# Heavy-lift coaxial octocopter drone

## Who needs it
Contractors who build power lines, masts and huts on mountain sites pay for helicopter hours and wait for slots. They want an aircraft of their own for short shuttle flights, flown and serviced by their field crews. We plan to build 50 a year.

## Targets
- **Payload:** 200 kg on a sling. The sling ring has 13 mm bar and is 60 mm across inside.
- **Flight:** 10 minutes of hover at full load, with 20% of the charge left.
- **Power:** 88.8 V nominal, to suit the crews' chargers, and 70 kW in loaded hover.
- **Mass:** 192 kg with batteries, without load.
- **Landing site:** everything, turning rotors included, within a 6 m circle.
- **Transport:** on an open lorry within the legal width of 2.55 m. Propellers may come off for the road; nothing else in stowing may need tools.
- **Hooking on:** 650 mm clear height under the belly and its fittings.
- **Touchdown:** 0.9 m/s, after the load is set down.

## Safety
- Any one motor, battery or flight computer may fail at full load, and the aircraft still lands under control.
- The load can be released by radio and by hand. One false signal must not drop it.
- The rotors can be stopped by radio without the flight computers.

## Environment
- Rain, dust and grit; parked outdoors between flights.

## Cost
- Parts and assembly under €100,000, batteries included.
- Tools made only for this aircraft under €40,000 in all.

## Shop and suppliers
- Our own assembly hall has composite, welding, electronics and machining benches. Subcontractors cast, mould, forge, form, print, extrude, cut, heat-treat and coat.

# The design

**1. Size each rotor pair for 53 kgf**

The target is 392 kg at lift-off, but my own mass estimate comes to 216 kg empty, so I size for 424 kg, with 8 kg to spare. Each of eight pairs then lifts 53 kgf. One 57-inch propeller gives 55 kgf at 2,200 rpm and 36 N m, and a coaxial pair gives 1.6 times that, or 88 kgf.

- Loaded hover: 36 × 53/88 = 21.7 N m at about 1,707 rpm.
- Peak: 40 N m gives 98 kgf a pair, or 960 N. This loads the arms.

**2. Let the lorry set the propeller**

Propellers of 1,450 mm on a 2,000 mm radius make a 5.45 m circle, with 81 mm between neighbouring discs. Propellers of 1,600 mm would also fit in 6 m and need less power. Their axes would stand at 2,200 mm, though, and the same fold would leave the aircraft 2.72 m wide.

**3. Drive the propellers directly**

Sixteen gearboxes would allow smaller motors, but would add sixteen sets of gears to seal and service in grit. I take outrunners rated at 24 N m, 40 N m peak. Each shaft runs in two sealed 6003 bearings. The thrust bearing rests on a solid ring and the other on a wave washer. These change places between upper and lower motors, since thrust pulls one shaft out and pushes the other in.

**4. Make each arm from two tubes**

Two 50 × 46 mm carbon tubes 110 mm apart have a second moment of 2.0 million mm⁴. One 100 × 96 mm tube weighs about the same and has 0.74 million. Outside the fold, where bending is less, the tubes are 50 × 47 mm and the pair has 1.5 million. The pair only works as one beam if it is tied together, so blocks or ties join the tubes at root, fold and tip. Each tube also carries the leads of one motor.

Moulded carbon arms could be lighter, but their moulds would eat into the tooling budget. Bought tubes bonded into aluminium fittings need none.

**5. Fold the arm about halfway out**

Arms that come off would mean unplugging two motors each time. A hinge near the hub, at 650 mm, would carry 960 × 1.35 = 1,300 N m and still leave 2.7 m of width. At 1,080 mm it carries 960 × 0.92 = 883 N m and folds through 106 degrees.

- Two aluminium leaves meet on flat faces. The lower knuckle and the latch share the pull: 883 / (0.139 + 0.088) = about 3.9 kN each.
- The 12 mm hinge pin, bored 7 mm, passes 88% of this to the near fork, 16.6 mm from the bush: 3,900 × 0.88 × 16.6 / 148 = 385 MPa in bending. It is hardened stainless steel.
- A hook closes over an eccentric pin, which sets the preload, and passes dead centre by 3 degrees. A ball-lock pin secures it, and later holds the folded arm.
- The leads cross the fold in stiff conduit. A loop in the hub supplies the 85 mm that folding draws.

**6. Carry root bending through two plates**

The arm roots sit between plates 176 mm apart. At the inner block the plate force is 960 × 1.546 / 0.176 = 8.4 kN, before the arm's own weight is taken off. The top plate is squeezed and is 4 mm thick; the bottom one is stretched and is 2.5 mm.

At each arm, two 6 mm dowels in each plate take this force. That is 4,200 / (6 × 2.5) = 280 MPa of bearing in the thin plate, so both pins must share. Holes made separately might not line up, so plate and block are reamed together.

Eight ribs hold the plates apart and carry the hook's spider.

**7. Release the load on purpose only**

The ring hangs on a hinged beam, 22 mm from its pivot. The tip rests on a bolt about 112 mm out, so the bolt bears 1,962 × 22/112 = about 390 N. A bolt straight through the ring would bear it all.

At a dry friction of 0.25, the beam and both ends of the bush hold the bolt with about 230 N. The actuator gives 500 N, and its knob opens the hook by hand. Two electronic switches in series feed the actuator: the stop receiver arms one and a flight computer closes the other.

**8. Use four packs and two control channels**

At 424 kg, loaded hover takes 16 × 3.88 kW / 0.87 = 71.4 kW. At the 416 kg that I estimate, it takes 71.4 × (416/424)^1.5 = 69.4 kW, or about 780 A. With one of four packs lost, the others give 260 A each. The brief names no height for its mountain sites, so I reckon with 2,000 m, where thin air asks for about a tenth more: 260 × 1.10 = 286 A. At 6 A per Ah, packs of 48 Ah are rated at 288 A. Packs of 55 Ah would add 9 kg and bring hover over 70 kW. With three packs and one lost, the remaining two would be over their rating.

Each motor has its own fuse and plug. Each flight computer can command all sixteen motors. Contactor loops held without a processor let either stop receiver cut the power.

**9. Put a leg under each arm root**

Four legs would bring the landing loads into only four of the arm roots. Eight legs share screws with the outer root blocks and stand on two skids. They are tall enough to leave 763 mm under the open hook. The welded 6061 is counted at only 96 MPa.

Foam buffers sit right under the end legs. On uneven ground two of them may have to take 44 J each. Buffers 30 mm high and 100 mm long would take only 30 J, and their 3.5 kN on one foot would bring the frame to about 97 MPa. The same foam 65 mm high and 80 mm long takes 30 × 0.8 × 65/30 = 52 J, at 2.8 kN.

**10. Cover the hub in plastic**

Antennas must see through the cover, which rules out carbon. At 50 a year, one vacuum-forming tool makes more sense than a far dearer injection mould. The ASA canopy comes off with four thumb screws.

**Making**

- Leaves and motor blocks: extruded 6061, then milled. One profile, turned over, serves both leaves.
- Root blocks and ties: milled 6061. Sleeves, motor bases and bell caps: turned, the last two also milled.
- Plates, ribs and end caps: laser-cut 6061. Battery trays: bent 5052.
- Release body and hook mount: milled 7075. Bolt, beam, latch and shafts: hardened 420 stainless.
- Landing frame: sawn and coped 6061 tube, TIG-welded.
- Bought: tubes, propellers, stators, magnets, controllers, bearings, packs, contactors, radios and actuator.

**Assembly and service**

1. Weld the landing frame; build and balance the motors.
2. Bond the arms; fit controllers and motors.
3. Build the lower hub, slide in the inner arms and screw on the frame.
4. Lower in the bus box, fit the top plate and tighten all root screws. Add the hub board, then the rubber membrane and hatch covers, which shut the box against chips. Then ream and fit the dowels.
5. Fit trays, electronics and hook.
6. Hang the outer arms, thread the leads and plug them in.
7. Fit propellers, packs and canopy.

With the packs off, eight rubber hatches give a straight socket access to the motor fuses.

**Check**

- Payload 200 kg: not shown yet. The calculated 21.7 N m is less than a tenth under the rated 24 N m and rests on my mass estimate and the pair's factor of 1.6, so thrust, torque and motor heat must be measured before release. Thin mountain air leaves the torque as it is but needs more speed and power and cools less, so that is to be tested.
- Sling ring: met; its 13 mm bar sits in a throat 20 mm wide and 27 mm high, and its 60 mm opening passes over a beam 18 mm deep.
- Hover 10 minutes: to be tested. At sea level the packs give 17 kWh × 0.8 / 69.4 kW = 11.8 minutes. Thin air shortens this, to about 10.7 minutes at 2,000 m.
- 88.8 V: met, with 24 cells of 3.7 V. 70 kW: open in sea-level air; the calculated 69.4 kW is too close for an estimated mass and efficiency, and is to be measured. At 2,000 m it is missed: hover takes about a tenth more, or 76 kW.
- Mass 192 kg: missed; about 216 kg estimated, of which 61 kg is packs and 12 kg cables. Packs of 45 Ah would save 4 kg more, but with one lost at 2,000 m the others would be over their rating. The rest has no cheap cure: will the buyer take 216 kg?
- 6 m circle: met, 5.45 m.
- Lorry 2.55 m: met at 2.51 m if the aircraft stands about 2 degrees off square; with the skids straight it only just fits.
- Stowing without tools: met apart from the propellers, whose 64 screws are slow work. All arms must reach 90 degrees before any closes fully.
- Belly height 650 mm: met; 839 mm with the hook shut and 763 mm with its beam hanging open. Crews must reach in over the landing frame's rails, about 525 mm above the ground.
- Touchdown 0.9 m/s: to be tested. With the rotors still carrying the weight, the landing brings 216 × 0.9² / 2 = 87 J. On level ground each buffer takes 22 J of its 52 J; on uneven ground two may have to take up to 44 J each. I estimate 61 MPa in the frame with 2.2 kN on one foot, so a fully squeezed buffer brings 61 × 2.8/2.2 = 78 MPa, under the limit of 96 MPa. Sideways drift is harder: the buffers are 65 mm high but only 40 mm wide and may fold over before they have taken their 52 J, and 2 g with 1 g of drag may bring the frame to its limit of 96 MPa. A folded buffer or a broken leg could tip the aircraft with its rotors turning, so the test includes uneven ground and sideways drift. Before that, the buffers' folding load and the frame's stress in drift must be worked out; if that load is too low or that stress too high, the buffers must be wider or the leg tubes thicker.
- One motor lost: to be tested. Its partner can lift 53 kgf alone at 34.7 N m, above its rating but under its peak.
- One pack or flight computer lost: capacity not proven. At 2,000 m I reckon 286 A against 288 A at nominal voltage, which leaves no room for error in mass or efficiency; higher up the packs would be over their rating. Nearly empty packs, at about 82 V, would have to give 286 × 88.8/82 = 310 A there, over their rating but under their 480 A peak. Whether they hold that until the aircraft is down, their current rating and the changeover are to be tested.
- Release and radio stop: provided; to be tested, as are rain, dust and parking outdoors.
- Cost: not costed, neither against €100,000 for parts and assembly nor against €40,000 for tools; both need suppliers' quotes before release. Bought tubes, the shared leaf profile and the formed canopy serve it.
- Spare arms: their root blocks must be reamed through the plates' existing holes.

**Open points**

- Mass: no release until the buyer has accepted about 216 kg.
- Height: no release until the buyer has accepted 2,000 m as the limit for full load, with about 76 kW in hover there, and nearly empty packs have held 310 A for a landing. Higher sites need larger packs or a lighter load.
- Payload and cost: no release until thrust, torque and motor heat have been measured and suppliers' quotes are in.

design.py (build123d, millimetres) builds the pieces and their assembly, and ends with product, the parts list, where each made piece names the folder of its shop programs. Part 1 of 4:

FILE: design.py
"""Heavy-lift coaxial octocopter: eight folding twin-tube arms, sixteen rotors, 200 kg on a sling release."""
import bisect
import functools
import itertools
import math

from build123d import *


PITCH = {3: 0.5, 4: 0.7, 5: 0.8, 6: 1, 8: 1.25, 10: 1.5, 22: 1, 32: 1.5}
CLEAR = {3: 3.4, 4: 4.5, 5: 5.5, 6: 6.6, 8: 9, 10: 11}
HEX_HEAD = {6: (10, 4), 8: (13, 5.3)}  # ISO 4014 and 4017: across the flats, height
LEAD_IN = 0.5
SLIP, PRESS = 0.05, 0.04

# Arms. In an arm's frame x runs outward and z = 0 lies midway between its two tubes.
ARMS = 8
SECTOR = 360 / ARMS
ARM_Z = 1076
ROTOR_R = 2000
FOLD_R = 1080
ROOT_R = 440
TUBE_D, TUBE_Z = 50, 55
INNER_TUBE_WALL, OUTER_TUBE_WALL = 2, 1.5
HALF_HEIGHT = 88
SLEEVE_D, SLEEVE_BORE, SLEEVE_LENGTH = 53, 49, 160
SOCKET_D, SOCKET_DEPTH = 50.2, 100  # glue socket for a 50 mm carbon tube
FLANGE_D, FLANGE_T = 59, 4
WIRE_HOLE_R, WIRE_HOLE_D = 1865, 24
INNER_TUBE_R = ROOT_R + SLEEVE_LENGTH - SOCKET_DEPTH
INNER_TUBE_LENGTH = FOLD_R - SLEEVE_LENGTH + SOCKET_DEPTH - INNER_TUBE_R
OUTER_TUBE_R = FOLD_R + SLEEVE_LENGTH - SOCKET_DEPTH
OUTER_TUBE_LENGTH = 890

# Twin ties, root blocks and motor block: two rings and a web, bonded on the sleeves or, at the arm's tip, on the tubes.
RING_R, TIP_RING_R, WEB_WIDTH, WEB_BLEND, PAD_CORNER = 30, 28, 25, 10, 3
WEB_WINDOW, WEB_VOID = (44, 16), 20
LIP, LIP_BORE = 2, 51  # stops a ring on its sleeve's end
PAD_SCREW_Y, TIP_SCREW_Y, PAD_THREAD = 24, 22, 13
ROOT_BLOCK_LENGTH, OUTER_BLOCK_LENGTH = 20, 24
ROOT_BLOCK_R = (ROOT_R + FLANGE_T + ROOT_BLOCK_LENGTH / 2, ROOT_R + SLEEVE_LENGTH + LIP - OUTER_BLOCK_LENGTH / 2)
DOWEL_D, DOWEL_LENGTH, DOWEL_DEPTH, DOWEL_Y = 6, 12, 7.5, 14  # two in each plate take the arm's 7 kN of shear
DOWEL_SEAT_D = 5.98  # the root blocks grip the m6 dowels, and the plates lift off them
DOWEL_PILOT_D = 5  # the plates come to assembly with these pilots, and the root blocks with no dowel holes
TIE_LENGTH = 24
TIE_X = SLEEVE_LENGTH + LIP - TIE_LENGTH / 2
END_TIE_R, END_TIE_LENGTH, END_TIE_PAD, END_TIE_SCREW_X = 1737, 44, 18, 13

# Motor block, about the rotor axis.
BLOCK_FROM, BLOCK_TO, BLOCK_VOID_D = -70, 40, 49.4
BLOCK_SEAT_TO = OUTER_TUBE_R + OUTER_TUBE_LENGTH - ROTOR_R
MOTOR_SCREW = (25, TIP_SCREW_Y)  # motor foot: four M6 on 50 x 44
PILOT_D, PILOT_HEIGHT, PILOT_DEPTH = 42, 2.5, 3
CONTROLLER_SCREW_X = (END_TIE_R + END_TIE_SCREW_X - ROTOR_R, -62)
CONTROLLER_FROM, CONTROLLER_TO, CONTROLLER_TAB, CONTROLLER_DROP = -238, -80, 3, 4
END_CAP_T, END_CAP_THREAD = 2, 8
END_CAP_SCREWS = ((20, 81), (-20, -81))

LEAF_T, LEAF_HALF, LEAF_CORNER = 18, 33, 3
LEAF_WINDOW = (44, 36, 9)
HINGE_Y, HINGE_PIN_D, KNUCKLE_R, HEEL_Y = 46, 12, 12, 64
PARK_R = 15  # the knuckles' holes, so far from the pin, meet when the arm is folded, and take the safety pin
BUSH_D, BUSH_LENGTH, BUSH_FLANGE_D, BUSH_FLANGE_T = 14, 16, 20, 1  # ISO 3547 flanged bush
TONGUE_Z = (35, 59)
FORK_Z = (TONGUE_Z[1] + BUSH_FLANGE_T + 0.2, 75)
HINGE_PIN_HALF, HINGE_PIN_BORE, CLIP_GROOVE_D, CLIP_T = 80, 7, 9, 1.1  # groove for DIN 6799 9
BOSS_LENGTH, BOSS_Y, BOSS_HALF, SLOT_FLOOR_Y = 34, -59, 20, -36
LATCH_Y, PIVOT_X, CATCH_X, SAFETY_X = -48, -24, 9, -9
PIVOT_D, PIVOT_THREAD, SAFETY_D, SAFETY_TIP, LEVER_T, LEVER_TAIL_R = 8, 11, 6, 7, 8, 5  # pivot: ISO 7379 shoulder screw
CAM_D, CAM_THROW, CATCH_D, CATCH_STEM_D, CATCH_END, CATCH_THREAD, TOMMY_D = 8, 0.5, 10, 6, 9, 11, 3
SLOT_HALF = LEVER_T / 2 + 0.2
OVER_CENTRE, LEVER_SECTOR = 3, 11
HOOK_BACK = CATCH_X - PIVOT_X - 9
GUIDE_BORE, CONDUIT_D, CONDUIT_REACH = 23, 21, (-220, 60)  # corrugated conduit NW 17
FOLD_RANGE, FOLD_FIRST, LATCH_RANGE, SAFETY_LIFT = 106, 90, 45, 50  # all arms go to 90 first, and then each closes over its neighbour's hinge

# Outrunner motor. z = 0 is its foot
MOTOR_D, BASE_FOOT_D, BASE_RIM_D, BASE_CONE, BASE_TOP = 140, 84, 136, 12, 14
DRUM_D, STACK_Z, STACK, STATOR_D, SLOTS = 84, 21, 32, 124.4, 24
DRUM_TOP = STACK_Z + STACK
BEARING_BORE, BEARING_D, BEARING_T, BEARING_RACE_D = 17, 35, 10, 22.8  # 6003
JOURNAL_D, BEARING_SEAT_D = BEARING_BORE + 0.005, BEARING_D + 0.02  # k5, H7
BEARING_Z = (4, DRUM_TOP - BEARING_T)
HUB_BORE, WAVE_T = 30, 1.5
WASHER_Z = (BEARING_Z[0] + BEARING_T, BEARING_Z[1] - WAVE_T)
BASE_POCKET, BASE_FLOOR = (20.5, 40, 3, 6.5), 5  # inner and outer radius, spoke, corner
BASE_VENT = (45, 64, 5, 4.5)
BASE_DRAIN = (10, 33.5)  # in the floor of each pocket, where the foot overhangs the motor block
RING_Z, RING_BORE, RING_END_BORE, RING_HEIGHT = 16, 133, 137.5, 48
MAGNET_BORE, POLES = 126, 28
CAP_Z, CAP_RIM, CAP_BOSS_D, PROP_SEAT_Z = 60, 2, 54, 76
CAP_VENT = (28, 62, 5, 4.5)
SHAFT_SEAT_D, SHAFT_SEAT_Z, SHAFT_HEAD_D, SHAFT_HEAD_T, SHAFT_END_Z, SHAFT_ROOT = 18, 56, 24, 3, 0.5, 0.5
SHAFT_BORE, SHAFT_BORE_DEPTH = 10, 64
CIRCLIP_GROOVE_D, CIRCLIP_T = 16.2, 1  # groove for DIN 471 17
SPIGOT_D, SPIGOT_HEIGHT = 10, 12
PROP_PCD, PROP_HUB_D, PROP_HUB_T, PROP_PLATE_D, PROP_PLATE_T = 40, 62, 22, 58, 3  # propeller seat: four M6 round a 10 mm spigot
PROP_Z = HALF_HEIGHT + PROP_SEAT_Z + PROP_HUB_T / 2
PHASE_X, PHASE_Y, PHASE_Z, PHASE_D, PHASE_REACH = -54, (-11, 0, 11), 4.5, 6.5, 20
# Blade sections: radius, chord, twist, thickness, leading edge, rise.
BLADE = [(20, 46, 0, 17, -23, 0), (65, 44, 8, 16, -22, 0), (120, 66, 24, 14, -26, 1), (175, 86, 25, 11, -30, 3), (235, 92, 22, 9, -32, 6),
         (340, 81, 17, 7.5, -30, 11), (470, 64, 13, 6, -25, 18), (600, 47, 10.5, 4.5, -18, 24), (690, 32, 9, 3, -11, 28), (725, 14, 8, 1.5, -3, 30)]
CAMBER, CAMBER_FROM = 0.045, 120  # of the chord, and from that radius on

TOP_T, BOTTOM_T = 4, 2.5  # thrust squeezes the top plate, which must not buckle, and stretches the bottom one
DECK_Z, BELLY_Z = HALF_HEIGHT + TOP_T, HALF_HEIGHT + BOTTOM_T
TOP_PLATE_R, BOTTOM_PLATE_R, PLATE_TIP = 605, 630, 45
RIB_T, RIB_CHORD, RIB_TOE_R, RIB_TOE = 10, 10, 45, 20
RIB_STEP_R, RIB_TOP_R, RIB_GAP = (120, 222), 245, 0.3
RIB_TOP_SCREWS, RIB_BOTTOM_SCREWS = (256, 313, 370), (130, 270, 410)
SPIDER_STEM_D, SPIDER_D, SPIDER_HEAD_T, SPIDER_BORE = 88, 150, 10, 36
HOOK_SCREW, MOUNT_SIZE, MOUNT_T, MOUNT_SPIGOT = 24, 72, 12, 6  # hook mount: four M10 on a 48 mm square
CHEEK_WIDTH, CHEEK_T, CHEEK_GAP, CHEEK_ROUND, LOAD_PIN_DROP, LOAD_PIN_D = 28, 12, 22, 10, 34, 16
CHEEK_DROP = LOAD_PIN_DROP + 16
KEEPER_REACH, KEEPER_T, KEEPER_THREAD = 17, 3, 8
RELEASE_T, EYE_TOP, RELEASE_SHOULDER, THROAT_HALF, THROAT_TOP = 25, 15, -26, 10, -42
BEAM_Y, BEAM_Z, BEAM_HALF, BEAM_LENGTH, BEAM_TIP, BEAM_PLAY, BEAM_RANGE = -22, -78, 9, 114, 10, 0.3, 75
FORK_HALF, FORK_FLOOR = 12, 16  # about the beam's pivot
BOLT_D, BOLT_CATCH, BOLT_NOSE, BOLT_LENGTH, BOLT_THREAD, STROKE = 12, 6, 1.5, 33, 15, 10
BOLT_Y, BOLT_Z = BEAM_Y + BEAM_LENGTH - BOLT_CATCH, BEAM_Z + BEAM_HALF - BEAM_TIP - BOLT_D / 2
GUIDE_Y, GUIDE_HALF, BOLT_BUSH_LENGTH = (94, 130), 27, 25
ACTUATOR_D, ACTUATOR_LENGTH, ACTUATOR_FLANGE_T, ACTUATOR_SCREW, ACTUATOR_THREAD, ROD_D, ROD_STUD = 36, 150, 4, 20, 12, 8, 12
BEAM_SENSOR_Y, BEAM_SENSOR_D, BEAM_SENSOR_PITCH, BEAM_SENSOR_LENGTH = 80, 8, 1, 34
BEAM_SENSOR_Z = BEAM_Z + BEAM_HALF + 1
# The bus box: a deck on the ribs' steps, an eight-sided wall, and the top plate for a lid, with a hatch over each arm's two fuses and six nuts.
BOX_R, BOX_T, BOX_BEND, BOX_HEIGHT, BOX_SEAM, SEAL_WIDTH = 214, 1, 2, 84, 0.5, 6
HATCH_R, HATCH, HATCH_LIP = 138, (100, 52, 12), (2.5, 1.2)
BUS_DECK_T, BUS_DECK_SCREW_R = 7, 204
HEAD_PLAY, HEAD_POCKET_CORNER, TERMINAL_BOLT, STUD_BOLT, STUD_THREAD = 0.3, 3.2, 16, 150, 28
BUS_R = {"plus": 98, "minus": 178}
BUS_WIDTH, BUS_T = 22, 2
BRANCH_X, BRANCH_Y, BRANCH_PITCH, BRANCH_T, RETURN_AT = 97, 13, 51, 1.5, (177, 18)  # bolt-down fuses, M6 at 51
ARM_LUG_T, ARM_LUG_OFFSET, ARM_LUG_HEIGHT = 2, 14, 16
LUG_T, POWER_LUG = 3, (8, 38, 10)  # screw, reach as in DIN 46234, height of the barrel's axis
FEED_AT, FEED_D, FEED_SLEEVE, FEED_HOLE_D = {"plus": (52, 128), "minus": (169, 55)}, 18, (18.2, 20), 25
SPRING_WASHER = (8.4, 18, 2)  # DIN 6796, drawn flat as it is fitted
SOCKET_Y, SOCKET_Z, SOCKET_THREAD, SOCKET_BACK, SOCKET_FRONT, PLUG_LENGTH = 27, 52, 32, 13, 14, 24
OUTLETS, OUTLET_Y, OUTLET_Z, OUTLET_D = ((1, 1), (2, -1), (2, 1)), 62, 70, 10  # arm and side of the thin leads' grommets in one wall
BOARD_APOTHEM, BOARD_T, BOARD_SCREW_R, SPACER, SPACER_STUD = 70, 1.6, 66, 25, 6
BOARD_Z = BUS_DECK_T + SPACER
ARM_PORT_R, ARM_PORT_Y, PORT_R, PORTS = 65.5, 8, 45, 24
SLOT = {"pilot": (0, 23), "packs": (19, 1), "contactors": (18, 16), "converter": 20, "receiver": (22, 21), "outlets": (14, 15, 17)}  # the board's upright sockets, for the front half
OPENING_D, BIGHT_R, BIGHT = 158, 340, 132  # the hub board lifts out through the opening
PACK_X, PACK_Y, PACK = 190, 230, (210, 300, 158)
HANDLE_X, HANDLE_WELL, HANDLE_BAR, FINGER_ROOM = 62, (56, 110, 16), (16, 12), 30
TRAY_T, TRAY_BEND, TRAY_WALL, TRAY_PLAY, TRAY_RELIEF = 1.5, 2, 30, 0.5, 4
TRAY_FLARE, FLARE_ANGLE = 10, 30
KEY_X, KEY_WIDTH, KEY_Z, KEY_PLAY = 50, 20, 12, 2  # two noses on the pack's outer end, and their notches in the tray
TRAY_WINDOW, TRAY_SCREW, TRAY_STRAP_SCREW = (156, 268, 12), (94, 126), (70, -59)
TRAY_CORNER, TRAY_STRAP = 112, 16  # the corner toward the hub is cut off, clear of hatch and studs
BAR, BAR_LENGTH, KNOB_THREAD = (30, 20, 2), 440, 20
PAD_LENGTH, PAD_T = 40, 6.5  # foam of 10, as squeezed
PILLAR_X, PILLAR_D, PILLAR_LENGTH, BAR_HOLE_D = 202, 16, 184, 16.5
LINK_PITCH, LINK_WIDTH, TERMINAL_HEIGHT, TERMINAL_THREAD = 58, 22, 50, 16
CONTACTOR_TERMINAL, CONTACTOR_SCREW_Y, FUSE_TERMINAL, FUSE_SCREW_Y = 18, 42, 28, 48
FUSE_X, CONTACTOR_Y, FUSE_LUG_TURN = 43, -228, 45
FUSE_Y = CONTACTOR_Y - CONTACTOR_TERMINAL - LINK_PITCH - FUSE_TERMINAL
FEED_LENGTH = DECK_Z + TERMINAL_HEIGHT - BUS_DECK_T - BUS_T
AVIONICS_TRAY, AVIONICS_EAR, AVIONICS_T = (104, 104, 6), 20, 3
DAMPER, DAMPER_HEIGHT, DAMPER_BALL, DAMPER_THREAD = (35, 85), 25, (20, 14, 1.2), 6  # ball: across, high, wall
PILOT_X, PILOT_SCREW_Y = 27, 42
CONVERTER_AT, CONVERTER_SCREW_X = (300, -44), 60
RADIO_R, RADIO_SCREW_Y, VIDEO_ARM = 522, 38, 5
ANTENNA_AT = (340, 50)
SENSOR_AT, SENSOR_SCREW_X = (193, -510), 54
STOP_AT, STOP_HOLE_D = (218, 526), 22.5
POST_AT, POST_D, POST_LENGTH = (520, 180), 14, 100

# Canopy. Rows: y, bow of the nose, half widths of spine, rib and rim, heights of crown, shoulder and wing.
CANOPY_WALL, WING, SKIRT_RUN_OUT, CANOPY_STEPS = 3.1, 104, 40, 90
CANOPY_HOLE_D, COLLAR_D, COLLAR_T, THUMB_THREAD = 11, 21, 2, 16
CANOPY_Z = DECK_Z + POST_LENGTH - WING
CANOPY_ROWS = [
    (-764, 38, 250, 290, 326, -30, -32, -34),
    (-752, 38, 255, 295, 328, 25, 12, -4),
    (-735, 38, 260, 300, 332, 112, 84, 46),
    (-665, 25, 275, 320, 354, 148, 114, 64),
    (-570, 8, 290, 358, 404, 182, 142, 76),
    (-490, 0, 300, 420, 490, 204, 164, 86),
    (-400, 0, 305, 445, 562, 216, 176, 94),
    (-290, 0, 305, 450, 596, 226, 184, WING),
    (-140, 0, 305, 450, 628, 230, 188, WING),
    (0, 0, 305, 450, 650, 230, 188, WING),
    (150, 0, 305, 450, 670, 226, 184, WING),
    (270, 0, 305, 445, 626, 218, 176, WING),
    (345, 0, 305, 425, 566, 208, 166, 90),
    (420, 0, 300, 400, 496, 194, 146, 72),
    (520, 0, 275, 365, 445, 146, 104, 56),
    (610, 0, 215, 310, 385, 94, 68, 40),
    (685, 0, 140, 200, 255, 52, 40, 26),
    (716, 0, 110, 165, 215, 16, 8, -2),
    (726, 0, 105, 160, 210, -30, -32, -34),
]

# Landing frame, turned so that a leg starts under each arm. Its skids run along y.
FRAME_TURN = -SECTOR / 2
LEG_R = 606
GAUGE, WAIST = LEG_R * math.cos(math.radians(SECTOR / 2)), LEG_R * math.sin(math.radians(SECTOR / 2))
SKID_D, SKID_WALL, SKID_LENGTH, SKID_PLUG_T, SKID_PLUG_GRIP = 35, 2, 1760, 5, 0.4
FOOT_WIDTH, FOOT_LENGTH, FOOT_TOP, CUSHION = 40, 80, -6, 65  # foam right under the end legs, so that the skids' ends carry nothing
LEG_D, RAIL_D, VENT_D, VENT_X = 32, 25, 3, 60
LEG_WALL, RAIL_WALL, RUNG_WALL = 2, 2.5, 1.5  # the welded joints keep 96 MPa, and a landing at 2 g with 1 g of drag gives up to 96
LEG_PAD, LEG_PAD_T = (578, 628, 68), 8
SKID_Z = SKID_D / 2 + CUSHION
LEG_HEIGHT = ARM_Z - BELLY_Z - LEG_PAD_T - SKID_Z
RAIL_HEIGHT, RUNG_HEIGHT = 430, 95
SPLAY = math.degrees(math.atan2(GAUGE - WAIST, LEG_HEIGHT))

UP, DOWN = (Align.CENTER, Align.CENTER, Align.MIN), (Align.CENTER, Align.CENTER, Align.MAX)
SIDES = (1, -1)


def polar(radius, angle):
    return radius * math.cos(math.radians(angle)), radius * math.sin(math.radians(angle))


def corners(x, y):
    return [(x, y), (-x, y), (-x, -y), (x, -y)]


def both_halves(*points):
    """Each point, and its twin half a turn round the hub."""
    return [(side * x, side * y) for side in SIDES for x, y in points]


def round_hub(points, arms=range(ARMS)):
    """Points of an arm's frame, repeated for these arms."""
    return [tuple(Vector(x, y).rotate(Axis.Z, k * SECTOR))[:2] for k in arms for x, y in points]


def chamfered(points):
    """An outline whose corners (r, z, c) are broken by c."""
    out = []
    for before, here, after in zip(points[-1:] + points, points, points[1:] + points[:1]):
        at = Vector(here[:2])
        out += [tuple(at + (Vector(p[:2]) - at).normalized() * here[2])[:2] for p in (before, after)] if len(here) > 2 else [here]
    return out


def half_section(points):
    """The sketch that a round piece is revolved from."""
    with BuildSketch(Plane.XZ) as sketch:
        with BuildLine():
            Polyline(chamfered(points), close=True)
        make_face()
    return sketch.sketch


def rounded(points):
    """A flat outline whose corners (x, y, r) are rounded by r."""
    with BuildSketch() as sketch:
        with BuildLine():
            Polyline([p[:2] for p in points], close=True)
        make_face()
        for x, y, radius in (p for p in points if len(p) > 2):
            fillet(sketch.vertices().sort_by_distance((x, y, 0))[0], radius)
    return sketch.sketch


def spoke_windows(sizes, count, first):
    """Windows between two radii and straight spokes, the first of which lies at that angle."""
    inner, outer, spoke, corner = sizes
    with BuildSketch() as sketch:
        Circle(outer)
        Circle(inner, mode=Mode.SUBTRACT)
        with PolarLocations(outer / 2, count, first):
            Rectangle(outer + 2, spoke, mode=Mode.SUBTRACT)
        fillet(sketch.vertices(), corner)
    return sketch.sketch


def holes(points, diameter):
    with Locations(points):
        Circle(diameter / 2, mode=Mode.SUBTRACT)


def tapped(size, depth):
    """Blind tapped holes at the current locations, drilled two pitches deeper than the thread."""
    Cylinder(size / 2, depth, align=DOWN, mode=Mode.SUBTRACT)
    Cylinder((size - PITCH[size]) / 2, depth + 2 * PITCH[size], align=DOWN, mode=Mode.SUBTRACT)


def lead_in(diameter):
    """Chamfers the mouths of bores at the current locations."""
    Cone(diameter / 2 - LEAD_IN, diameter / 2 + LEAD_IN, 2 * LEAD_IN, align=DOWN, mode=Mode.SUBTRACT)


def facing(points, normal):
    return [Plane(point, z_dir=normal).location for point in points]


# ---------------------------------------------------------------- arms

def sleeve_outline():
    outer, flange = (SLEEVE_D - SLIP) / 2, FLANGE_D / 2 - 0.1
    outside = [(flange, 0, LEAD_IN), (flange, FLANGE_T), (outer, FLANGE_T), (outer, SLEEVE_LENGTH, LEAD_IN)]
    inside = [(SOCKET_D / 2, SLEEVE_LENGTH, 0.3), (SOCKET_D / 2, SLEEVE_LENGTH - SOCKET_DEPTH), (SLEEVE_BORE / 2, SLEEVE_LENGTH - SOCKET_DEPTH), (SLEEVE_BORE / 2, 0, 1)]
    return outside + inside


def make_tube_sleeve():
    with BuildPart() as part:
        revolve(half_section(sleeve_outline()), Axis.Z)
    return part.part


def carbon_tube(length, wall):
    with BuildPart() as part:
        Cylinder(TUBE_D / 2, length, align=UP)
        Hole(TUBE_D / 2 - wall)
    return part.part


def make_inner_tube():
    return carbon_tube(INNER_TUBE_LENGTH, INNER_TUBE_WALL)


def make_outer_tube():
    with BuildPart() as part:
        add(carbon_tube(OUTER_TUBE_LENGTH, OUTER_TUBE_WALL))
        with Locations(facing([(0, 0, WIRE_HOLE_R - OUTER_TUBE_R)], (-1, 0, 0))):
            Cylinder(WIRE_HOLE_D / 2, TUBE_D, align=UP, mode=Mode.SUBTRACT)
    return part.part


def twin_outline(ring, padded):
    """Two rings joined by a web; with pads, each ring runs on to a flat face."""
    with BuildSketch() as sketch:
        with Locations((0, TUBE_Z), (0, -TUBE_Z)):
            Circle(ring)
        Rectangle(WEB_WIDTH, 2 * TUBE_Z)
        fillet([v for v in sketch.vertices() if abs(abs(v.X) - WEB_WIDTH / 2) < 0.01], WEB_BLEND)
        if padded:
            with Locations((0, (HALF_HEIGHT + TUBE_Z) / 2), (0, -(HALF_HEIGHT + TUBE_Z) / 2)):
                Rectangle(2 * ring, HALF_HEIGHT - TUBE_Z)
            fillet([v for v in sketch.vertices() if abs(v.Y) > HALF_HEIGHT - 0.01], PAD_CORNER)
    return sketch.sketch


def block_section():
    with BuildSketch() as sketch:
        add(twin_outline(TIP_RING_R, True))
        holes(both_halves((0, TUBE_Z)), BLOCK_VOID_D)
        Rectangle(WEB_VOID, 2 * TUBE_Z, mode=Mode.SUBTRACT)
    return sketch.sketch


def pad_faces(points):
    """These points on the upper pad and on the lower."""
    return [place for up in SIDES for place in facing([(x, y, up * HALF_HEIGHT) for x, y in points], (0, 0, up))]


def pair(x, y):
    return [(x, y), (x, -y)]


# Pad and lip lie at the -x end.
TIES = {
    "Root block": dict(length=ROOT_BLOCK_LENGTH, pad=ROOT_BLOCK_LENGTH, screws=pair(0, PAD_SCREW_Y), dowels=pair(0, DOWEL_Y)),
    "Outer root block": dict(length=OUTER_BLOCK_LENGTH, pad=OUTER_BLOCK_LENGTH, screws=pair(0, PAD_SCREW_Y), lip=LIP),
    "Tube tie": dict(length=TIE_LENGTH, lip=LIP),
    "End tie": dict(length=END_TIE_LENGTH, ring=TIP_RING_R, bore=SOCKET_D, pad=END_TIE_PAD, screws=pair(-END_TIE_SCREW_X, TIP_SCREW_Y)),
}


def twin_tie(length, ring=RING_R, bore=SLEEVE_D, pad=0, lip=0, screws=(), dowels=()):
    back = Plane.YZ.offset(-length / 2)
    with BuildPart() as part:
        if pad < length:
            extrude(back * twin_outline(ring, False), length, dir=(1, 0, 0))
        if pad:
            extrude(back * twin_outline(ring, True), pad, dir=(1, 0, 0))
        with BuildSketch(back):
            SlotOverall(*WEB_WINDOW, rotation=90)
        extrude(amount=length, mode=Mode.SUBTRACT)
        with Locations(facing([(length / 2, 0, up * TUBE_Z) for up in SIDES], (1, 0, 0))):
            Cylinder(bore / 2, length - lip, align=DOWN, mode=Mode.SUBTRACT)
            lead_in(bore)
        with Locations(facing([(-length / 2, 0, up * TUBE_Z) for up in SIDES], (-1, 0, 0))):
            if lip:
                Cylinder(LIP_BORE / 2, lip, align=DOWN, mode=Mode.SUBTRACT)
            lead_in(LIP_BORE if lip else bore)
        if screws:
            with Locations(pad_faces(screws)):
                tapped(6, PAD_THREAD)
        if dowels:
            with Locations(pad_faces(dowels)):
                Cylinder(DOWEL_SEAT_D / 2, DOWEL_DEPTH, align=DOWN, mode=Mode.SUBTRACT)
    return part.part


def make_root_block():
    return twin_tie(**TIES["Root block"])


def make_outer_root_block():
    return twin_tie(**TIES["Outer root block"])


def make_tube_tie():
    return twin_tie(**TIES["Tube tie"])


def make_end_tie():
    return twin_tie(**TIES["End tie"])


BLOCK_PAD_SCREWS = corners(*MOTOR_SCREW) + pair(CONTROLLER_SCREW_X[1], TIP_SCREW_Y)


def make_motor_block():
    with BuildPart() as part:
        with BuildSketch(Plane.YZ.offset(BLOCK_FROM)):
            add(block_section())
        extrude(amount=BLOCK_TO - BLOCK_FROM)
        with Locations(facing([(BLOCK_FROM, 0, up * TUBE_Z) for up in SIDES], (-1, 0, 0))):
            Cylinder(SOCKET_D / 2, BLOCK_SEAT_TO - BLOCK_FROM, align=DOWN, mode=Mode.SUBTRACT)
            lead_in(SOCKET_D)
        with Locations(pad_faces([(0, 0)])):
            Cylinder(PILOT_D / 2, PILOT_DEPTH, align=DOWN, mode=Mode.SUBTRACT)
            lead_in(PILOT_D)
        with Locations(pad_faces(BLOCK_PAD_SCREWS)):
            tapped(6, PAD_THREAD)
        with Locations(facing([(BLOCK_TO, y, z) for y, z in END_CAP_SCREWS], (1, 0, 0))):
            tapped(4, END_CAP_THREAD)
    return part.part


def make_end_cap():
    with BuildPart() as part:
        with BuildSketch():
            add(twin_outline(TIP_RING_R, True))
            with Locations(END_CAP_SCREWS):
                Circle(CLEAR[4] / 2, mode=Mode.SUBTRACT)
        extrude(amount=END_CAP_T)
    return part.part


# ---------------------------------------------------------------- fold

def leaf_section(way):
    """The extruded section of both leaves: plate, knuckle with its stop heel, and latch boss. way: 1 outer, -1 inner."""
    lean = math.radians(FOLD_RANGE - 90)
    heel = [((rise * math.sin(lean) + LEAF_HALF - HINGE_Y) / math.cos(lean), HINGE_Y + rise) for rise in (8, HEEL_Y - HINGE_Y)]  # where the other leaf's side comes to lie
    with BuildSketch() as sketch:
        with BuildLine():
            Polyline((-KNUCKLE_R, HINGE_Y), *heel, (LEAF_T - 4, HEEL_Y), (LEAF_T, HEEL_Y - 4), (LEAF_T, -LEAF_HALF), (BOSS_LENGTH, -LEAF_HALF),
                     (BOSS_LENGTH, BOSS_Y + 4), (BOSS_LENGTH - 4, BOSS_Y), (0, BOSS_Y), (0, HINGE_Y - KNUCKLE_R))
            RadiusArc((0, HINGE_Y - KNUCKLE_R), (-KNUCKLE_R, HINGE_Y), KNUCKLE_R)
        make_face()
        if way < 0:
            mirror(about=Plane.YZ, mode=Mode.REPLACE)
    return sketch.sketch


def leaf_front():
    """The plate seen along the tubes: square on the hinge side, round on the latch side."""
    return rounded([(LEAF_HALF, HALF_HEIGHT, LEAF_CORNER), (-LEAF_HALF, HALF_HEIGHT, LEAF_HALF), (-LEAF_HALF, -HALF_HEIGHT, LEAF_HALF), (LEAF_HALF, -HALF_HEIGHT, LEAF_CORNER)])


def leaf(way, knuckles, pin_holes):
    low, high = knuckles
    with BuildPart() as part:
        with BuildSketch():
            add(leaf_section(way))
        extrude(amount=HALF_HEIGHT, both=True)
        with BuildSketch(Plane.YZ):
            add(leaf_front())
            with Locations([(HINGE_Y, up * (low + high) / 2) for up in SIDES]):
                Rectangle(2 * (HEEL_Y - HINGE_Y) + 2, high - low)
            with Locations((BOSS_Y, 0)):
                Rectangle(2 * (-LEAF_HALF - BOSS_Y) + 2, 2 * BOSS_HALF)
                Rectangle(2 * (SLOT_FLOOR_Y - BOSS_Y), 2 * SLOT_HALF, mode=Mode.SUBTRACT)
            RectangleRounded(*LEAF_WINDOW, mode=Mode.SUBTRACT)
        extrude(amount=BOSS_LENGTH + 1, both=True, mode=Mode.INTERSECT)
        with Locations(facing([(0, 0, up * TUBE_Z) for up in SIDES], (-way, 0, 0))):
            CounterBoreHole(SLEEVE_D / 2, FLANGE_D / 2, FLANGE_T, LEAF_T + 1)
            lead_in(FLANGE_D)
        for x, y, diameter, bottom in pin_holes:
            with Locations((x, y, bottom)):
                Cylinder(diameter / 2, HALF_HEIGHT - bottom, align=UP, mode=Mode.SUBTRACT)
    return part.part


PARK_X, PARK_Y = polar(PARK_R, 90 - FOLD_RANGE / 2)
# Pin holes: x, y, diameter, and how far down they reach.
INNER_LEAF_HOLES = [(0, HINGE_Y, HINGE_PIN_D, -FORK_Z[1]), (PIVOT_X, LATCH_Y, PIVOT_D, -BOSS_HALF), (SAFETY_X, LATCH_Y, SAFETY_D + 0.1, -BOSS_HALF),
                    (-PARK_X, HINGE_Y + PARK_Y, SAFETY_D + 0.1, FORK_Z[0])]
OUTER_LEAF_HOLES = [(0, HINGE_Y, BUSH_D, -TONGUE_Z[1]), (CATCH_X, LATCH_Y + CAM_THROW, CATCH_D, 0), (CATCH_X, LATCH_Y + CAM_THROW, CATCH_STEM_D, -BOSS_HALF),
                    (PARK_X, HINGE_Y + PARK_Y, SAFETY_D + 0.3, TONGUE_Z[0])]


def make_inner_leaf():
    return leaf(-1, FORK_Z, INNER_LEAF_HOLES)


def make_outer_leaf():
    return leaf(1, TONGUE_Z, OUTER_LEAF_HOLES)


def make_hinge_bush():
    bore, seat, flange = HINGE_PIN_D / 2, (BUSH_D + PRESS) / 2, BUSH_FLANGE_D / 2
    with BuildPart() as part:
        revolve(half_section([(seat, -BUSH_LENGTH, LEAD_IN), (seat, 0), (flange, 0), (flange, BUSH_FLANGE_T), (bore, BUSH_FLANGE_T, LEAD_IN), (bore, -BUSH_LENGTH)]), Axis.Z)
    return part.part


def make_hinge_pin():
    with BuildPart() as part:
        Cylinder((HINGE_PIN_D - SLIP) / 2, 2 * HINGE_PIN_HALF)
        chamfer(part.edges().filter_by(GeomType.CIRCLE), 1)
        Hole(HINGE_PIN_BORE / 2)
        with BuildSketch(Plane.XZ):
            with Locations([(HINGE_PIN_D / 2, up * (FORK_Z[1] + CLIP_T / 2 + 0.1)) for up in SIDES]):
                Rectangle(HINGE_PIN_D - CLIP_GROOVE_D, CLIP_T + 0.1)
        revolve(axis=Axis.Z, mode=Mode.SUBTRACT)
    return part.part


def flank_x(y):
    """The hook's straight flank. It leans, so that the lever passes dead centre just before it shuts, and the preload keeps it shut."""
    lean = math.radians(OVER_CENTRE)
    return CATCH_X - PIVOT_X + CAM_D / 2 / math.cos(lean) - y * math.tan(lean)


def lever_outline(stock=0):
    """About the pivot. The sector covers the safety pin's hole unless the lever is shut; the tail stops the lever open."""
    floor = stock - CAM_D / 2
    tail = (SLOT_FLOOR_Y - LATCH_Y - LEVER_TAIL_R) / math.sin(math.radians(LATCH_RANGE))
    with BuildSketch() as sketch:
        add(rounded([(0, -9), (20, -16, 20), (64, -16, 30), (126, -19, 3), (126, -12, 3), (58, -6, 12), (49, 9, 4), (flank_x(9) - stock, 9, 2), (flank_x(floor) - stock, floor, 3.5),
                     (HOOK_BACK + stock, floor, 3.5), (HOOK_BACK + stock, LEVER_SECTOR, 3), (4, LEVER_SECTOR, 4), (0, 9)]))
        with BuildSketch(mode=Mode.PRIVATE) as hub:
            Circle(9)
            with Locations((-tail, 0)):
                Circle(LEVER_TAIL_R)
        make_hull(hub.edges())
    return sketch.sketch


LEVER_HOLES = [(0, PIVOT_D), (SAFETY_X - PIVOT_X, SAFETY_D + 0.3)]


def make_latch_lever():
    with BuildPart() as part:
        extrude(lever_outline(), LEVER_T / 2, both=True)
        for x, diameter in LEVER_HOLES:
            with Locations((x, 0)):
                Hole(diameter / 2)
    return part.part


def make_catch_pin():
    """An eccentric: turned by its cross hole, it takes up 0.5 either way, and its nut locks it at 3.5 N m."""
    end = BOSS_HALF + CATCH_END
    with BuildPart() as part:
        with Locations((0, 0, SLOT_HALF)):
            Cylinder((CATCH_D - SLIP) / 2, end - SLOT_HALF, align=UP)
        with Locations((0, -CAM_THROW)):
            Cylinder(CAM_D / 2, 2 * SLOT_HALF)
        Cylinder((CATCH_STEM_D - SLIP) / 2, end, align=DOWN)
        with Locations((0, 0, -end)):
            Cylinder(CATCH_STEM_D / 2, CATCH_THREAD, align=UP)
        ends = part.edges().filter_by(GeomType.CIRCLE).sort_by(Axis.Z)
        chamfer([ends[0], ends[-1]], LEAD_IN)
        with Locations(facing([(0, 0, BOSS_HALF + CATCH_END / 2)], (0, 1, 0))):
            Hole(TOMMY_D / 2)
    return part.part


def make_shoulder_screw(grip):
    shoulder = (PIVOT_D - SLIP) / 2
    with BuildPart() as part:
        revolve(half_section([(0, -grip - PIVOT_THREAD), (3, -grip - PIVOT_THREAD, 0.6), (3, -grip), (shoulder, -grip), (shoulder, 0), (6.5, 0), (6.5, 5.5, 0.6), (0, 5.5)]), Axis.Z)
        with BuildSketch(Plane.XY.offset(5.5)):
            RegularPolygon(2, 6, major_radius=False)
        extrude(amount=-3.3, mode=Mode.SUBTRACT)
    return part.part


def make_safety_pin():
    """Its two locking balls, just under the boss, are left out"""
    tip = -2 * BOSS_HALF - SAFETY_TIP
    with BuildPart() as part:
        revolve(half_section([(0, tip), (SAFETY_D / 2, tip, 1), (SAFETY_D / 2, 0), (5.5, 0), (5.5, 12), (9, 15), (9, 20, 1), (3, 20), (3, 24, 0.5), (0, 24)]), Axis.Z)
    return part.part


def make_fold_guide():
    """A bell mouth in the sleeve's end, which keeps the conduit off the metal and away from the closing faces."""
    seat, bore = SLEEVE_BORE / 2 - 0.05, GUIDE_BORE / 2
    with BuildPart() as part:
        revolve(half_section([(seat + 0.85, 0.2), (seat, 1.05), (seat, 10, LEAD_IN), (seat - 1.5, 10), (seat - 1.5, 2), (bore + 5, 2), (bore + 1.5, 6), (bore + 1.5, 12),
                              (bore, 12), (bore, 5.5), (bore + 1.2, 2.2), (bore + 4.5, 0.2)]), Axis.Z)
    return part.part


# ---------------------------------------------------------------- rotor drive

def base_outline():
    """Both outer rings slide in and are bonded. The one that takes the thrust lies on a solid ring, the other on the wave washer."""
    seat, pilot, shoulder = BEARING_SEAT_D / 2, (PILOT_D - SLIP) / 2, DRUM_D / 2 + 2
    drum, (low, high) = (DRUM_D - SLIP) / 2, (WASHER_Z[0] + WAVE_T, WASHER_Z[1])
    outside = [(pilot, -PILOT_HEIGHT, LEAD_IN), (pilot, 0), (BASE_FOOT_D / 2, 0), (BASE_RIM_D / 2, BASE_CONE), (BASE_RIM_D / 2, BASE_TOP),
               (shoulder, BASE_TOP), (shoulder, STACK_Z), (drum, STACK_Z), (drum, DRUM_TOP, LEAD_IN)]
    inside = [(seat, DRUM_TOP, LEAD_IN), (seat, high), (HUB_BORE / 2, high), (HUB_BORE / 2, low), (seat, low), (seat, -PILOT_HEIGHT, LEAD_IN)]
    return outside + inside


def make_motor_base():
    with BuildPart() as part:
        revolve(half_section(base_outline()), Axis.Z)
        extrude(Pos(0, 0, BASE_FLOOR) * spoke_windows(BASE_POCKET, 4, 0), DRUM_TOP, mode=Mode.SUBTRACT)
        extrude(spoke_windows(BASE_VENT, 8, SECTOR / 2), BASE_TOP, mode=Mode.SUBTRACT)
        with Locations(corners(*MOTOR_SCREW) + corners(*BASE_DRAIN)):
            Hole(CLEAR[6] / 2)
    return part.part


def cap_outline():
    rim, spigot, bore, recess = RING_Z + RING_HEIGHT, (RING_END_BORE - SLIP) / 2, SHAFT_SEAT_D / 2, SHAFT_HEAD_D / 2 + 0.2
    outside = [(11, DRUM_TOP), (11, CAP_Z), (spigot, CAP_Z, LEAD_IN), (spigot, rim), (MOTOR_D / 2, rim), (MOTOR_D / 2, rim + CAP_RIM),
               (CAP_BOSS_D / 2, PROP_SEAT_Z - 2), (CAP_BOSS_D / 2, PROP_SEAT_Z)]
    inside = [(recess, PROP_SEAT_Z), (recess, PROP_SEAT_Z - SHAFT_HEAD_T), (bore, PROP_SEAT_Z - SHAFT_HEAD_T, LEAD_IN), (bore, DRUM_TOP)]
    return outside + inside


PROP_SCREWS = [polar(PROP_PCD / 2, 45 + 90 * k) for k in range(4)]


def make_bell_cap():
    with BuildPart() as part:
        revolve(half_section(cap_outline()), Axis.Z)
        extrude(spoke_windows(CAP_VENT, 8, SECTOR / 2), PROP_SEAT_Z, mode=Mode.SUBTRACT)
        with Locations(PROP_SCREWS):
            Hole(3)
    return part.part


def flux_ring_outline():
    """Thick only behind the magnets."""
    end, seat, low, high = RING_END_BORE / 2, RING_BORE / 2, STACK_Z - RING_Z, DRUM_TOP - RING_Z
    return [(MOTOR_D / 2, 0, 0.3), (MOTOR_D / 2, RING_HEIGHT), (end, RING_HEIGHT, 0.3), (end, high + 2), (seat, high), (seat, low), (end, low - 2), (end, 0)]


def make_flux_ring():
    with BuildPart() as part:
        revolve(half_section(flux_ring_outline()), Axis.Z)
    return part.part


def shaft_outline(stock=0):
    """stock: what the lathe leaves a side for grinding."""
    journal, seat, spigot = JOURNAL_D / 2 + stock, (SHAFT_SEAT_D + PRESS) / 2 + stock, (SPIGOT_D - SLIP) / 2
    head, groove = PROP_SEAT_Z - SHAFT_HEAD_T, BEARING_Z[0] - CIRCLIP_T - 0.1
    return [(0, SHAFT_END_Z), (journal, SHAFT_END_Z, 0.8), (journal, groove), (CIRCLIP_GROOVE_D / 2, groove), (CIRCLIP_GROOVE_D / 2, BEARING_Z[0]), (journal, BEARING_Z[0]),
            (journal, SHAFT_SEAT_Z), (seat, SHAFT_SEAT_Z + 2), (seat, head), (SHAFT_HEAD_D / 2, head), (SHAFT_HEAD_D / 2, PROP_SEAT_Z - 0.2),
            (spigot, PROP_SEAT_Z - 0.2), (spigot, PROP_SEAT_Z + SPIGOT_HEIGHT, 1), (0, PROP_SEAT_Z + SPIGOT_HEIGHT)]


def make_rotor_shaft():
    with BuildPart() as part:
        revolve(half_section(shaft_outline()), Axis.Z)
        head = part.edges().filter_by(GeomType.CIRCLE).filter_by_position(Axis.Z, PROP_SEAT_Z - SHAFT_HEAD_T - 0.1, PROP_SEAT_Z)
        fillet([edge for edge in head if edge.radius < SHAFT_HEAD_D / 2 - 1], SHAFT_ROOT)
        with Locations((0, 0, SHAFT_END_Z)):
            Cylinder(SHAFT_BORE / 2, SHAFT_BORE_DEPTH, align=UP, mode=Mode.SUBTRACT)
    return part.part


def make_stator():
    yoke, shoe = DRUM_D / 2 + 5, STATOR_D / 2 - 2.2
    with BuildPart() as part:
        with BuildSketch(Plane.XY.offset(STACK_Z)):
            Circle(STATOR_D / 2)
            Circle(shoe, mode=Mode.SUBTRACT)
            with PolarLocations(shoe, SLOTS, 180 / SLOTS):
                Rectangle(8, 2.5, mode=Mode.SUBTRACT)
            Circle(yoke)
            with PolarLocations((yoke + shoe) / 2, SLOTS):
                Rectangle(shoe - yoke + 2, 6)
            Circle(DRUM_D / 2, mode=Mode.SUBTRACT)
        extrude(amount=STACK)
        with BuildSketch([Plane.YZ.rotated((0, 0, k * 360 / SLOTS)).offset(yoke + 0.5) for k in range(SLOTS)]):
            with Locations((0, STACK_Z + STACK / 2)):
                SlotOverall(STACK + 10, 11.5, rotation=90)
        extrude(amount=shoe - yoke - 1.5)
        with Locations([(PHASE_X, y, PHASE_Z - 2) for y in PHASE_Y]):
            Cylinder(2.5, STACK_Z - PHASE_Z + 1, align=UP)
    return part.part


def make_magnet_ring():
    outer = (RING_BORE - 0.1) / 2
    with BuildPart() as part:
        with BuildSketch(Plane.XY.offset(STACK_Z)):
            Circle(outer)
            with PolarLocations(MAGNET_BORE / 2, POLES):
                Rectangle(5.4, 2.5, mode=Mode.SUBTRACT)
            Circle(MAGNET_BORE / 2, mode=Mode.SUBTRACT)
        extrude(amount=STACK)
    return part.part


def make_ring(bore, outside, height):
    with BuildPart() as part:
        Cylinder(outside / 2, height, align=UP)
        Hole(bore / 2)
    return part.part


def make_clip(groove, outside, thickness, gap):
    with BuildPart() as part:
        Cylinder(outside / 2, thickness, align=UP)
        Hole(groove / 2)
        Box(outside, gap, thickness, align=(Align.MIN, Align.CENTER, Align.MIN), mode=Mode.SUBTRACT)
    return part.part


def make_propeller(hand):
    """hand: 1 turns clockwise seen from above, -1 the other way; the two of a pair turn against each other. 55 kgf at 2200 rpm and 36 N m; a pair gives 1.6 times that."""
    foil = [(1, 0.03), (0.7, 0.3), (0.3, 0.5), (0.08, 0.35), (0, 0), (0.08, -0.35), (0.3, -0.5), (0.7, -0.3), (1, -0.03)]
    with BuildPart() as part:
        for radius, chord, twist, thickness, nose, rise in BLADE:
            bow = 4 * CAMBER * chord * (radius >= CAMBER_FROM)
            points = [Vector((u - 0.3) * chord, v * thickness + bow * u * (1 - u)).rotate(Axis.Z, -twist) + Vector(nose + 0.3 * chord, rise) for u, v in foil]
            with BuildSketch(Plane.YZ.offset(radius)):
                with BuildLine():
                    edge = Spline([(hand * p.X, p.Y) for p in points])
                    Line(edge @ 1, edge @ 0)
                make_face()
        blade = loft()
        add(blade, rotation=(0, 0, 180))
        Cylinder(PROP_HUB_D / 2, PROP_HUB_T)
        Hole(SPIGOT_D / 2, PROP_HUB_T)
        with Locations(facing([(0, 0, -hand * PROP_HUB_T / 2)], (0, 0, -hand))):
            lead_in(SPIGOT_D)
        with Locations(PROP_SCREWS):
            Hole(3.1, PROP_HUB_T)
    return part.part


def make_propeller_plate():
    with BuildPart() as part:
        Cylinder(PROP_PLATE_D / 2, PROP_PLATE_T, align=UP)
        Hole(SPIGOT_D / 2 + 1)
        with Locations(PROP_SCREWS):
            Hole(CLEAR[6] / 2)
    return part.part

def make_controller():
    """In the motor's frame: a potted, finned case whose base bridges the end tie and the motor block.
    The motor's three leads slide into sealed terminals in its end, whose captive screws are tightened from above."""
    middle, length = (CONTROLLER_FROM + CONTROLLER_TO) / 2, CONTROLLER_TO - CONTROLLER_FROM
    with BuildPart() as part:
        with BuildSketch():
            with Locations((sum(CONTROLLER_SCREW_X) / 2, 0)):
                RectangleRounded(CONTROLLER_SCREW_X[1] - CONTROLLER_SCREW_X[0] + 16, 2 * TIP_RING_R, 6)
            with Locations(pair(CONTROLLER_SCREW_X[0], TIP_SCREW_Y)):
                SlotOverall(CLEAR[6] + 3, CLEAR[6], mode=Mode.SUBTRACT)
            holes(pair(CONTROLLER_SCREW_X[1], TIP_SCREW_Y), CLEAR[6])
            with Locations((CONTROLLER_SCREW_X[1], 0)):
                Rectangle(2 * (CONTROLLER_SCREW_X[1] - CONTROLLER_TO), 2 * PHASE_Y[-1] + PHASE_D + 3, mode=Mode.SUBTRACT)
        extrude(amount=CONTROLLER_TAB)
        with BuildSketch(Plane.XY.offset(-CONTROLLER_DROP)):
            with Locations((middle, 0)):
                RectangleRounded(length, 56, 4)
        extrude(amount=CONTROLLER_DROP + 38)
        with Locations((middle, 0, 28)):
            with GridLocations(0, 6, 1, 8):
                Box(length, 3.6, 10, align=UP, mode=Mode.SUBTRACT)
        with Locations(facing([(CONTROLLER_TO, y, PHASE_Z) for y in PHASE_Y], (1, 0, 0))):
            Cylinder(PHASE_D / 2 + 0.25, PHASE_REACH, align=DOWN, mode=Mode.SUBTRACT)
        with Locations([(CONTROLLER_TO - PHASE_REACH / 2, y, 18) for y in PHASE_Y]):
            Cylinder(3, 20, align=UP, mode=Mode.SUBTRACT)
    return part.part


def make_sleeve_grommet():
    """About the tube's axis."""
    top = HALF_HEIGHT - CONTROLLER_DROP - TUBE_Z
    with BuildPart() as part:
        with Locations((0, 0, top)):
            Cylinder(WIRE_HOLE_D / 2 + 4, 10, align=DOWN)
        Cylinder(TUBE_D / 2, TUBE_D, rotation=(0, 90, 0), mode=Mode.SUBTRACT)
        with Locations((0, 0, top)):
            Cylinder(WIRE_HOLE_D / 2, 9, align=DOWN)
        Hole(WIRE_HOLE_D / 2 - 2)
    return part.part


# ---------------------------------------------------------------- hub frame

ROOT_SCREWS = [(r, side * PAD_SCREW_Y) for r in ROOT_BLOCK_R for side in SIDES]
ROOT_DOWELS = pair(ROOT_BLOCK_R[0], DOWEL_Y)
TRAY_HOLES = corners(*TRAY_SCREW)[:3] + [TRAY_STRAP_SCREW]
TRAY_SCREWS = [point for x, y in TRAY_HOLES for point in corners(PACK_X - x, PACK_Y + y)]
CONTACTOR_SCREWS = both_halves(*((x, CONTACTOR_Y + y) for x, y in corners(FUSE_X, CONTACTOR_SCREW_Y)))
FUSE_SCREWS = both_halves(*((x, FUSE_Y + y) for x, y in corners(FUSE_X, FUSE_SCREW_Y)))
CONVERTER_SCREWS = both_halves(*((CONVERTER_AT[0] + side * CONVERTER_SCREW_X, CONVERTER_AT[1]) for side in SIDES))
RADIO_SCREWS = round_hub([(RADIO_R + side * RADIO_SCREW_Y, 0) for side in SIDES], [*range(0, ARMS, 2), VIDEO_ARM])
UNIT_SCREWS = CONTACTOR_SCREWS + FUSE_SCREWS + CONVERTER_SCREWS + RADIO_SCREWS
TOP_PLATE_TAPS = TRAY_SCREWS + UNIT_SCREWS + corners(*DAMPER)
POSTS = corners(*POST_AT) + both_halves(ANTENNA_AT)
PILLARS = both_halves((PILLAR_X, 0))
FEEDS = [point for place in FEED_AT.values() for point in corners(*place)]
SENSOR_SCREWS = [(side * SENSOR_AT[0] + end * SENSOR_SCREW_X, SENSOR_AT[1]) for side in SIDES for end in SIDES]


def plate_outline(radius):
    return rounded([(*point, 10) for point in round_hub([(radius, -PLATE_TIP), (radius, PLATE_TIP)])])


def make_top_plate():
    beside_converter = rounded([(208, 144, 12), (222, 114, 12), (300, 114, 12), (312, 64, 12), (358, 64, 12), (378, 45, 12), (544, 45, 16), (420, 356, 20)])
    beside_fuses = rounded([(142, 216, 12), (114, 228, 12), (114, 372, 20), (45, 400, 16), (45, 544, 16), (336, 426, 20)])
    with BuildPart() as part:
        with BuildSketch():
            add(plate_outline(TOP_PLATE_R))
            with PolarLocations(0, 2):
                add([side for window in (beside_converter, beside_fuses) for side in (window, window.mirror(Plane.XZ))], mode=Mode.SUBTRACT)
            with PolarLocations(HATCH_R, ARMS):
                RectangleRounded(*HATCH, mode=Mode.SUBTRACT)
            holes([(0, 0)], OPENING_D)
            holes(FEEDS, FEED_HOLE_D)
            holes(round_hub(ROOT_DOWELS), DOWEL_D)
            holes(round_hub(ROOT_SCREWS) + POSTS, CLEAR[6])
            holes(round_hub([(r, 0) for r in RIB_TOP_SCREWS]), CLEAR[5])
            holes(PILLARS, CLEAR[8])
            holes(TOP_PLATE_TAPS, 4)
        extrude(amount=TOP_T)
    return part.part


def make_bottom_plate():
    """The rim is wide at the nose, where it carries the turrets."""
    with BuildPart() as part:
        with BuildSketch():
            add(plate_outline(BOTTOM_PLATE_R))
            for k, reach in enumerate((570, 570, 570, 570, 570, 490, 490, 570)):
                window = rounded([(*polar(96, SECTOR / 2), 20), (reach, 36, 20), (*round_hub([(reach, -36)], [1])[0], 20)])
                add(window, rotation=k * SECTOR, mode=Mode.SUBTRACT)
            holes([(0, 0)], SPIDER_BORE + 0.5)
            holes(corners(HOOK_SCREW, HOOK_SCREW), CLEAR[10])
            holes(round_hub(ROOT_SCREWS), CLEAR[6])
            holes(round_hub(ROOT_DOWELS), DOWEL_D)
            holes(round_hub([(r, 0) for r in RIB_BOTTOM_SCREWS]), CLEAR[5])
            holes([(side * SENSOR_AT[0], SENSOR_AT[1]) for side in SIDES], 16)
            holes(SENSOR_SCREWS, CLEAR[4])
            holes([STOP_AT], STOP_HOLE_D)
        extrude(amount=BOTTOM_T)
    return part.part


def rib_sketch():
    """A truss: its outer post reaches round the sleeves' flanges to the root block, its step carries the bus deck, and the hook hangs on its toe."""
    top, inner, post, end = HALF_HEIGHT, HALF_HEIGHT - RIB_CHORD, ROOT_R - RIB_CHORD, ROOT_R + FLANGE_T - RIB_GAP
    with BuildSketch() as sketch:
        add(rounded([(RIB_TOE_R, -top), (end, -top), (end, top), (RIB_TOP_R, top, 5), (RIB_STEP_R[1], 0, 5), (RIB_STEP_R[0], 0, 5),
                     (SPIDER_D / 2 + 6, RIB_TOE - top, 5), (RIB_TOE_R, RIB_TOE - top)]))
        with Locations([(end, up * TUBE_Z) for up in SIDES]):
            Rectangle(2 * FLANGE_T, FLANGE_D + RIB_GAP, mode=Mode.SUBTRACT)
        add(rounded([(RIB_TOP_R + 8, inner, 6), (RIB_STEP_R[1] - 10, -inner + 2, 6), (post - 14, inner, 6)]), mode=Mode.SUBTRACT)
        add(rounded([(RIB_STEP_R[1] + 6, -inner, 6), (post, -inner, 6), (post, inner - 4, 6)]), mode=Mode.SUBTRACT)
        add(rounded([(SPIDER_D / 2 + 14, -inner, 6), (RIB_STEP_R[1] - 22, -inner, 6), (RIB_STEP_R[1] - 2, -RIB_CHORD, 6), (RIB_STEP_R[0] + 7, -RIB_CHORD, 6)]), mode=Mode.SUBTRACT)
    return sketch.sketch


RIB_TAPS = [(r, HALF_HEIGHT, 1) for r in RIB_TOP_SCREWS] + [(BUS_DECK_SCREW_R, 0, 1)] + [(r, -HALF_HEIGHT, -1) for r in RIB_BOTTOM_SCREWS]


def make_rib():
    with BuildPart() as part:
        extrude(rib_sketch(), RIB_T / 2, both=True)
        for x, y, up in RIB_TAPS:
            with Locations(facing([(x, y, 0)], (0, up, 0))):
                Cylinder(2.5, RIB_CHORD + 1, align=DOWN, mode=Mode.SUBTRACT)
    return part.part


def spider_outline():
    top = RIB_TOE + SPIDER_HEAD_T
    return [(SPIDER_STEM_D / 2, 0, 1), (SPIDER_STEM_D / 2, RIB_TOE), (SPIDER_D / 2, RIB_TOE), (SPIDER_D / 2, RIB_TOE + 4), (SPIDER_STEM_D / 2, top),
            (SPIDER_BORE / 2, top, 1), (SPIDER_BORE / 2, 0, LEAD_IN)]


def make_hook_spider():
    with BuildPart() as part:
        revolve(half_section(spider_outline()), Axis.Z)
        with Locations(corners(HOOK_SCREW, HOOK_SCREW)):
            Hole(5)
    return part.part


KEEPER_AT = (0, -CHEEK_GAP / 2 - CHEEK_T, KEEPER_REACH - LOAD_PIN_DROP)


def make_hook_mount():
    """z = 0 is the face that lies against the bottom plate."""
    with BuildPart() as part:
        with Locations([(0, side * (CHEEK_GAP + CHEEK_T) / 2) for side in SIDES]):
            Box(CHEEK_WIDTH, CHEEK_T, CHEEK_DROP, align=DOWN)
        fillet(part.edges().filter_by(Axis.Y).group_by(Axis.Z)[0], CHEEK_ROUND)
        with BuildSketch():
            RectangleRounded(MOUNT_SIZE, MOUNT_SIZE, 10)
        extrude(amount=-MOUNT_T)
        Cylinder((SPIDER_BORE - SLIP) / 2, MOUNT_SPIGOT, align=UP)
        chamfer(part.edges().group_by(Axis.Z)[-1], LEAD_IN)
        with Locations(corners(HOOK_SCREW, HOOK_SCREW)):
            Hole(CLEAR[10] / 2)
        with Locations(facing([(0, 0, -LOAD_PIN_DROP)], (0, 1, 0))):
            Hole(LOAD_PIN_D / 2)
        with Locations(facing([KEEPER_AT], (0, -1, 0))):
            tapped(4, KEEPER_THREAD)
    return part.part


def make_load_pin():
    """Its tab is screwed to the cheek, so that it measures downward."""
    half = CHEEK_GAP / 2 + CHEEK_T
    with BuildPart() as part:
        shank = (LOAD_PIN_D - SLIP) / 2
        revolve(half_section([(0, -half - 5), (shank, -half - 5, 1), (shank, -half - 1.4), (6, -half - 1.4), (6, -half - 0.05), (shank, -half - 0.05),
                              (shank, half), (12, half), (12, half + 16, 1), (0, half + 16)]), Axis.Z)
        with BuildSketch(Plane.XY.offset(half)):
            SlotCenterPoint((0, KEEPER_REACH / 2), (0, KEEPER_REACH), 9)
            holes([(0, KEEPER_REACH)], CLEAR[4])
        extrude(amount=KEEPER_T)
    return part.part


def release_outline():
    """In y and z about the load pin: an eye, the fork for the beam, a throat for the sling's ring, and a bridge to the bolt's guide."""
    eye, (near, far), back, foot = CHEEK_GAP / 2 - 0.5, GUIDE_Y, BEAM_Y - FORK_HALF, BEAM_Z - FORK_HALF
    bridge, top, bottom = BEAM_Z + BEAM_HALF + BEAM_PLAY, BOLT_Z + GUIDE_HALF, BOLT_Z - GUIDE_HALF
    return rounded([(-eye, EYE_TOP, 2), (eye, EYE_TOP, 2), (eye, RELEASE_SHOULDER, 6.5), (far, top, 1), (far, bottom, 1), (near, bottom, 6), (near, bridge, 6.5),
                    (THROAT_HALF, bridge, 2), (THROAT_HALF, THROAT_TOP, 8), (-THROAT_HALF, THROAT_TOP, 8), (-THROAT_HALF, foot, 6), (back, foot, 6),
                    (back, RELEASE_SHOULDER, 12), (-eye, RELEASE_SHOULDER, 6.5)])


def make_release_body():
    with BuildPart() as part:
        extrude(Plane.YZ * release_outline(), RELEASE_T / 2, both=True)
        with Locations((0, BEAM_Y, BEAM_Z + FORK_FLOOR)):
            Box(2 * SLOT_HALF, 2 * FORK_HALF + 2, FORK_FLOOR + FORK_HALF, align=DOWN, mode=Mode.SUBTRACT)
        with Locations(facing([(0, 0, 0)], (0, 1, 0))):
            Hole(LOAD_PIN_D / 2)
        with Locations(facing([(0, BEAM_Y, BEAM_Z)], (1, 0, 0))):
            Hole(PIVOT_D / 2)
        with Locations(facing([(0, GUIDE_Y[1], BOLT_Z)], (0, 1, 0))):
            Cylinder(BUSH_D / 2, GUIDE_Y[1] - GUIDE_Y[0], align=DOWN, mode=Mode.SUBTRACT)
            lead_in(BUSH_D)
        with Locations(facing([(0, GUIDE_Y[1], BOLT_Z + side * ACTUATOR_SCREW) for side in SIDES], (0, 1, 0))):
            tapped(5, ACTUATOR_THREAD)
        with Locations((0, BEAM_SENSOR_Y)):
            Hole(BEAM_SENSOR_D / 2)
    return part.part
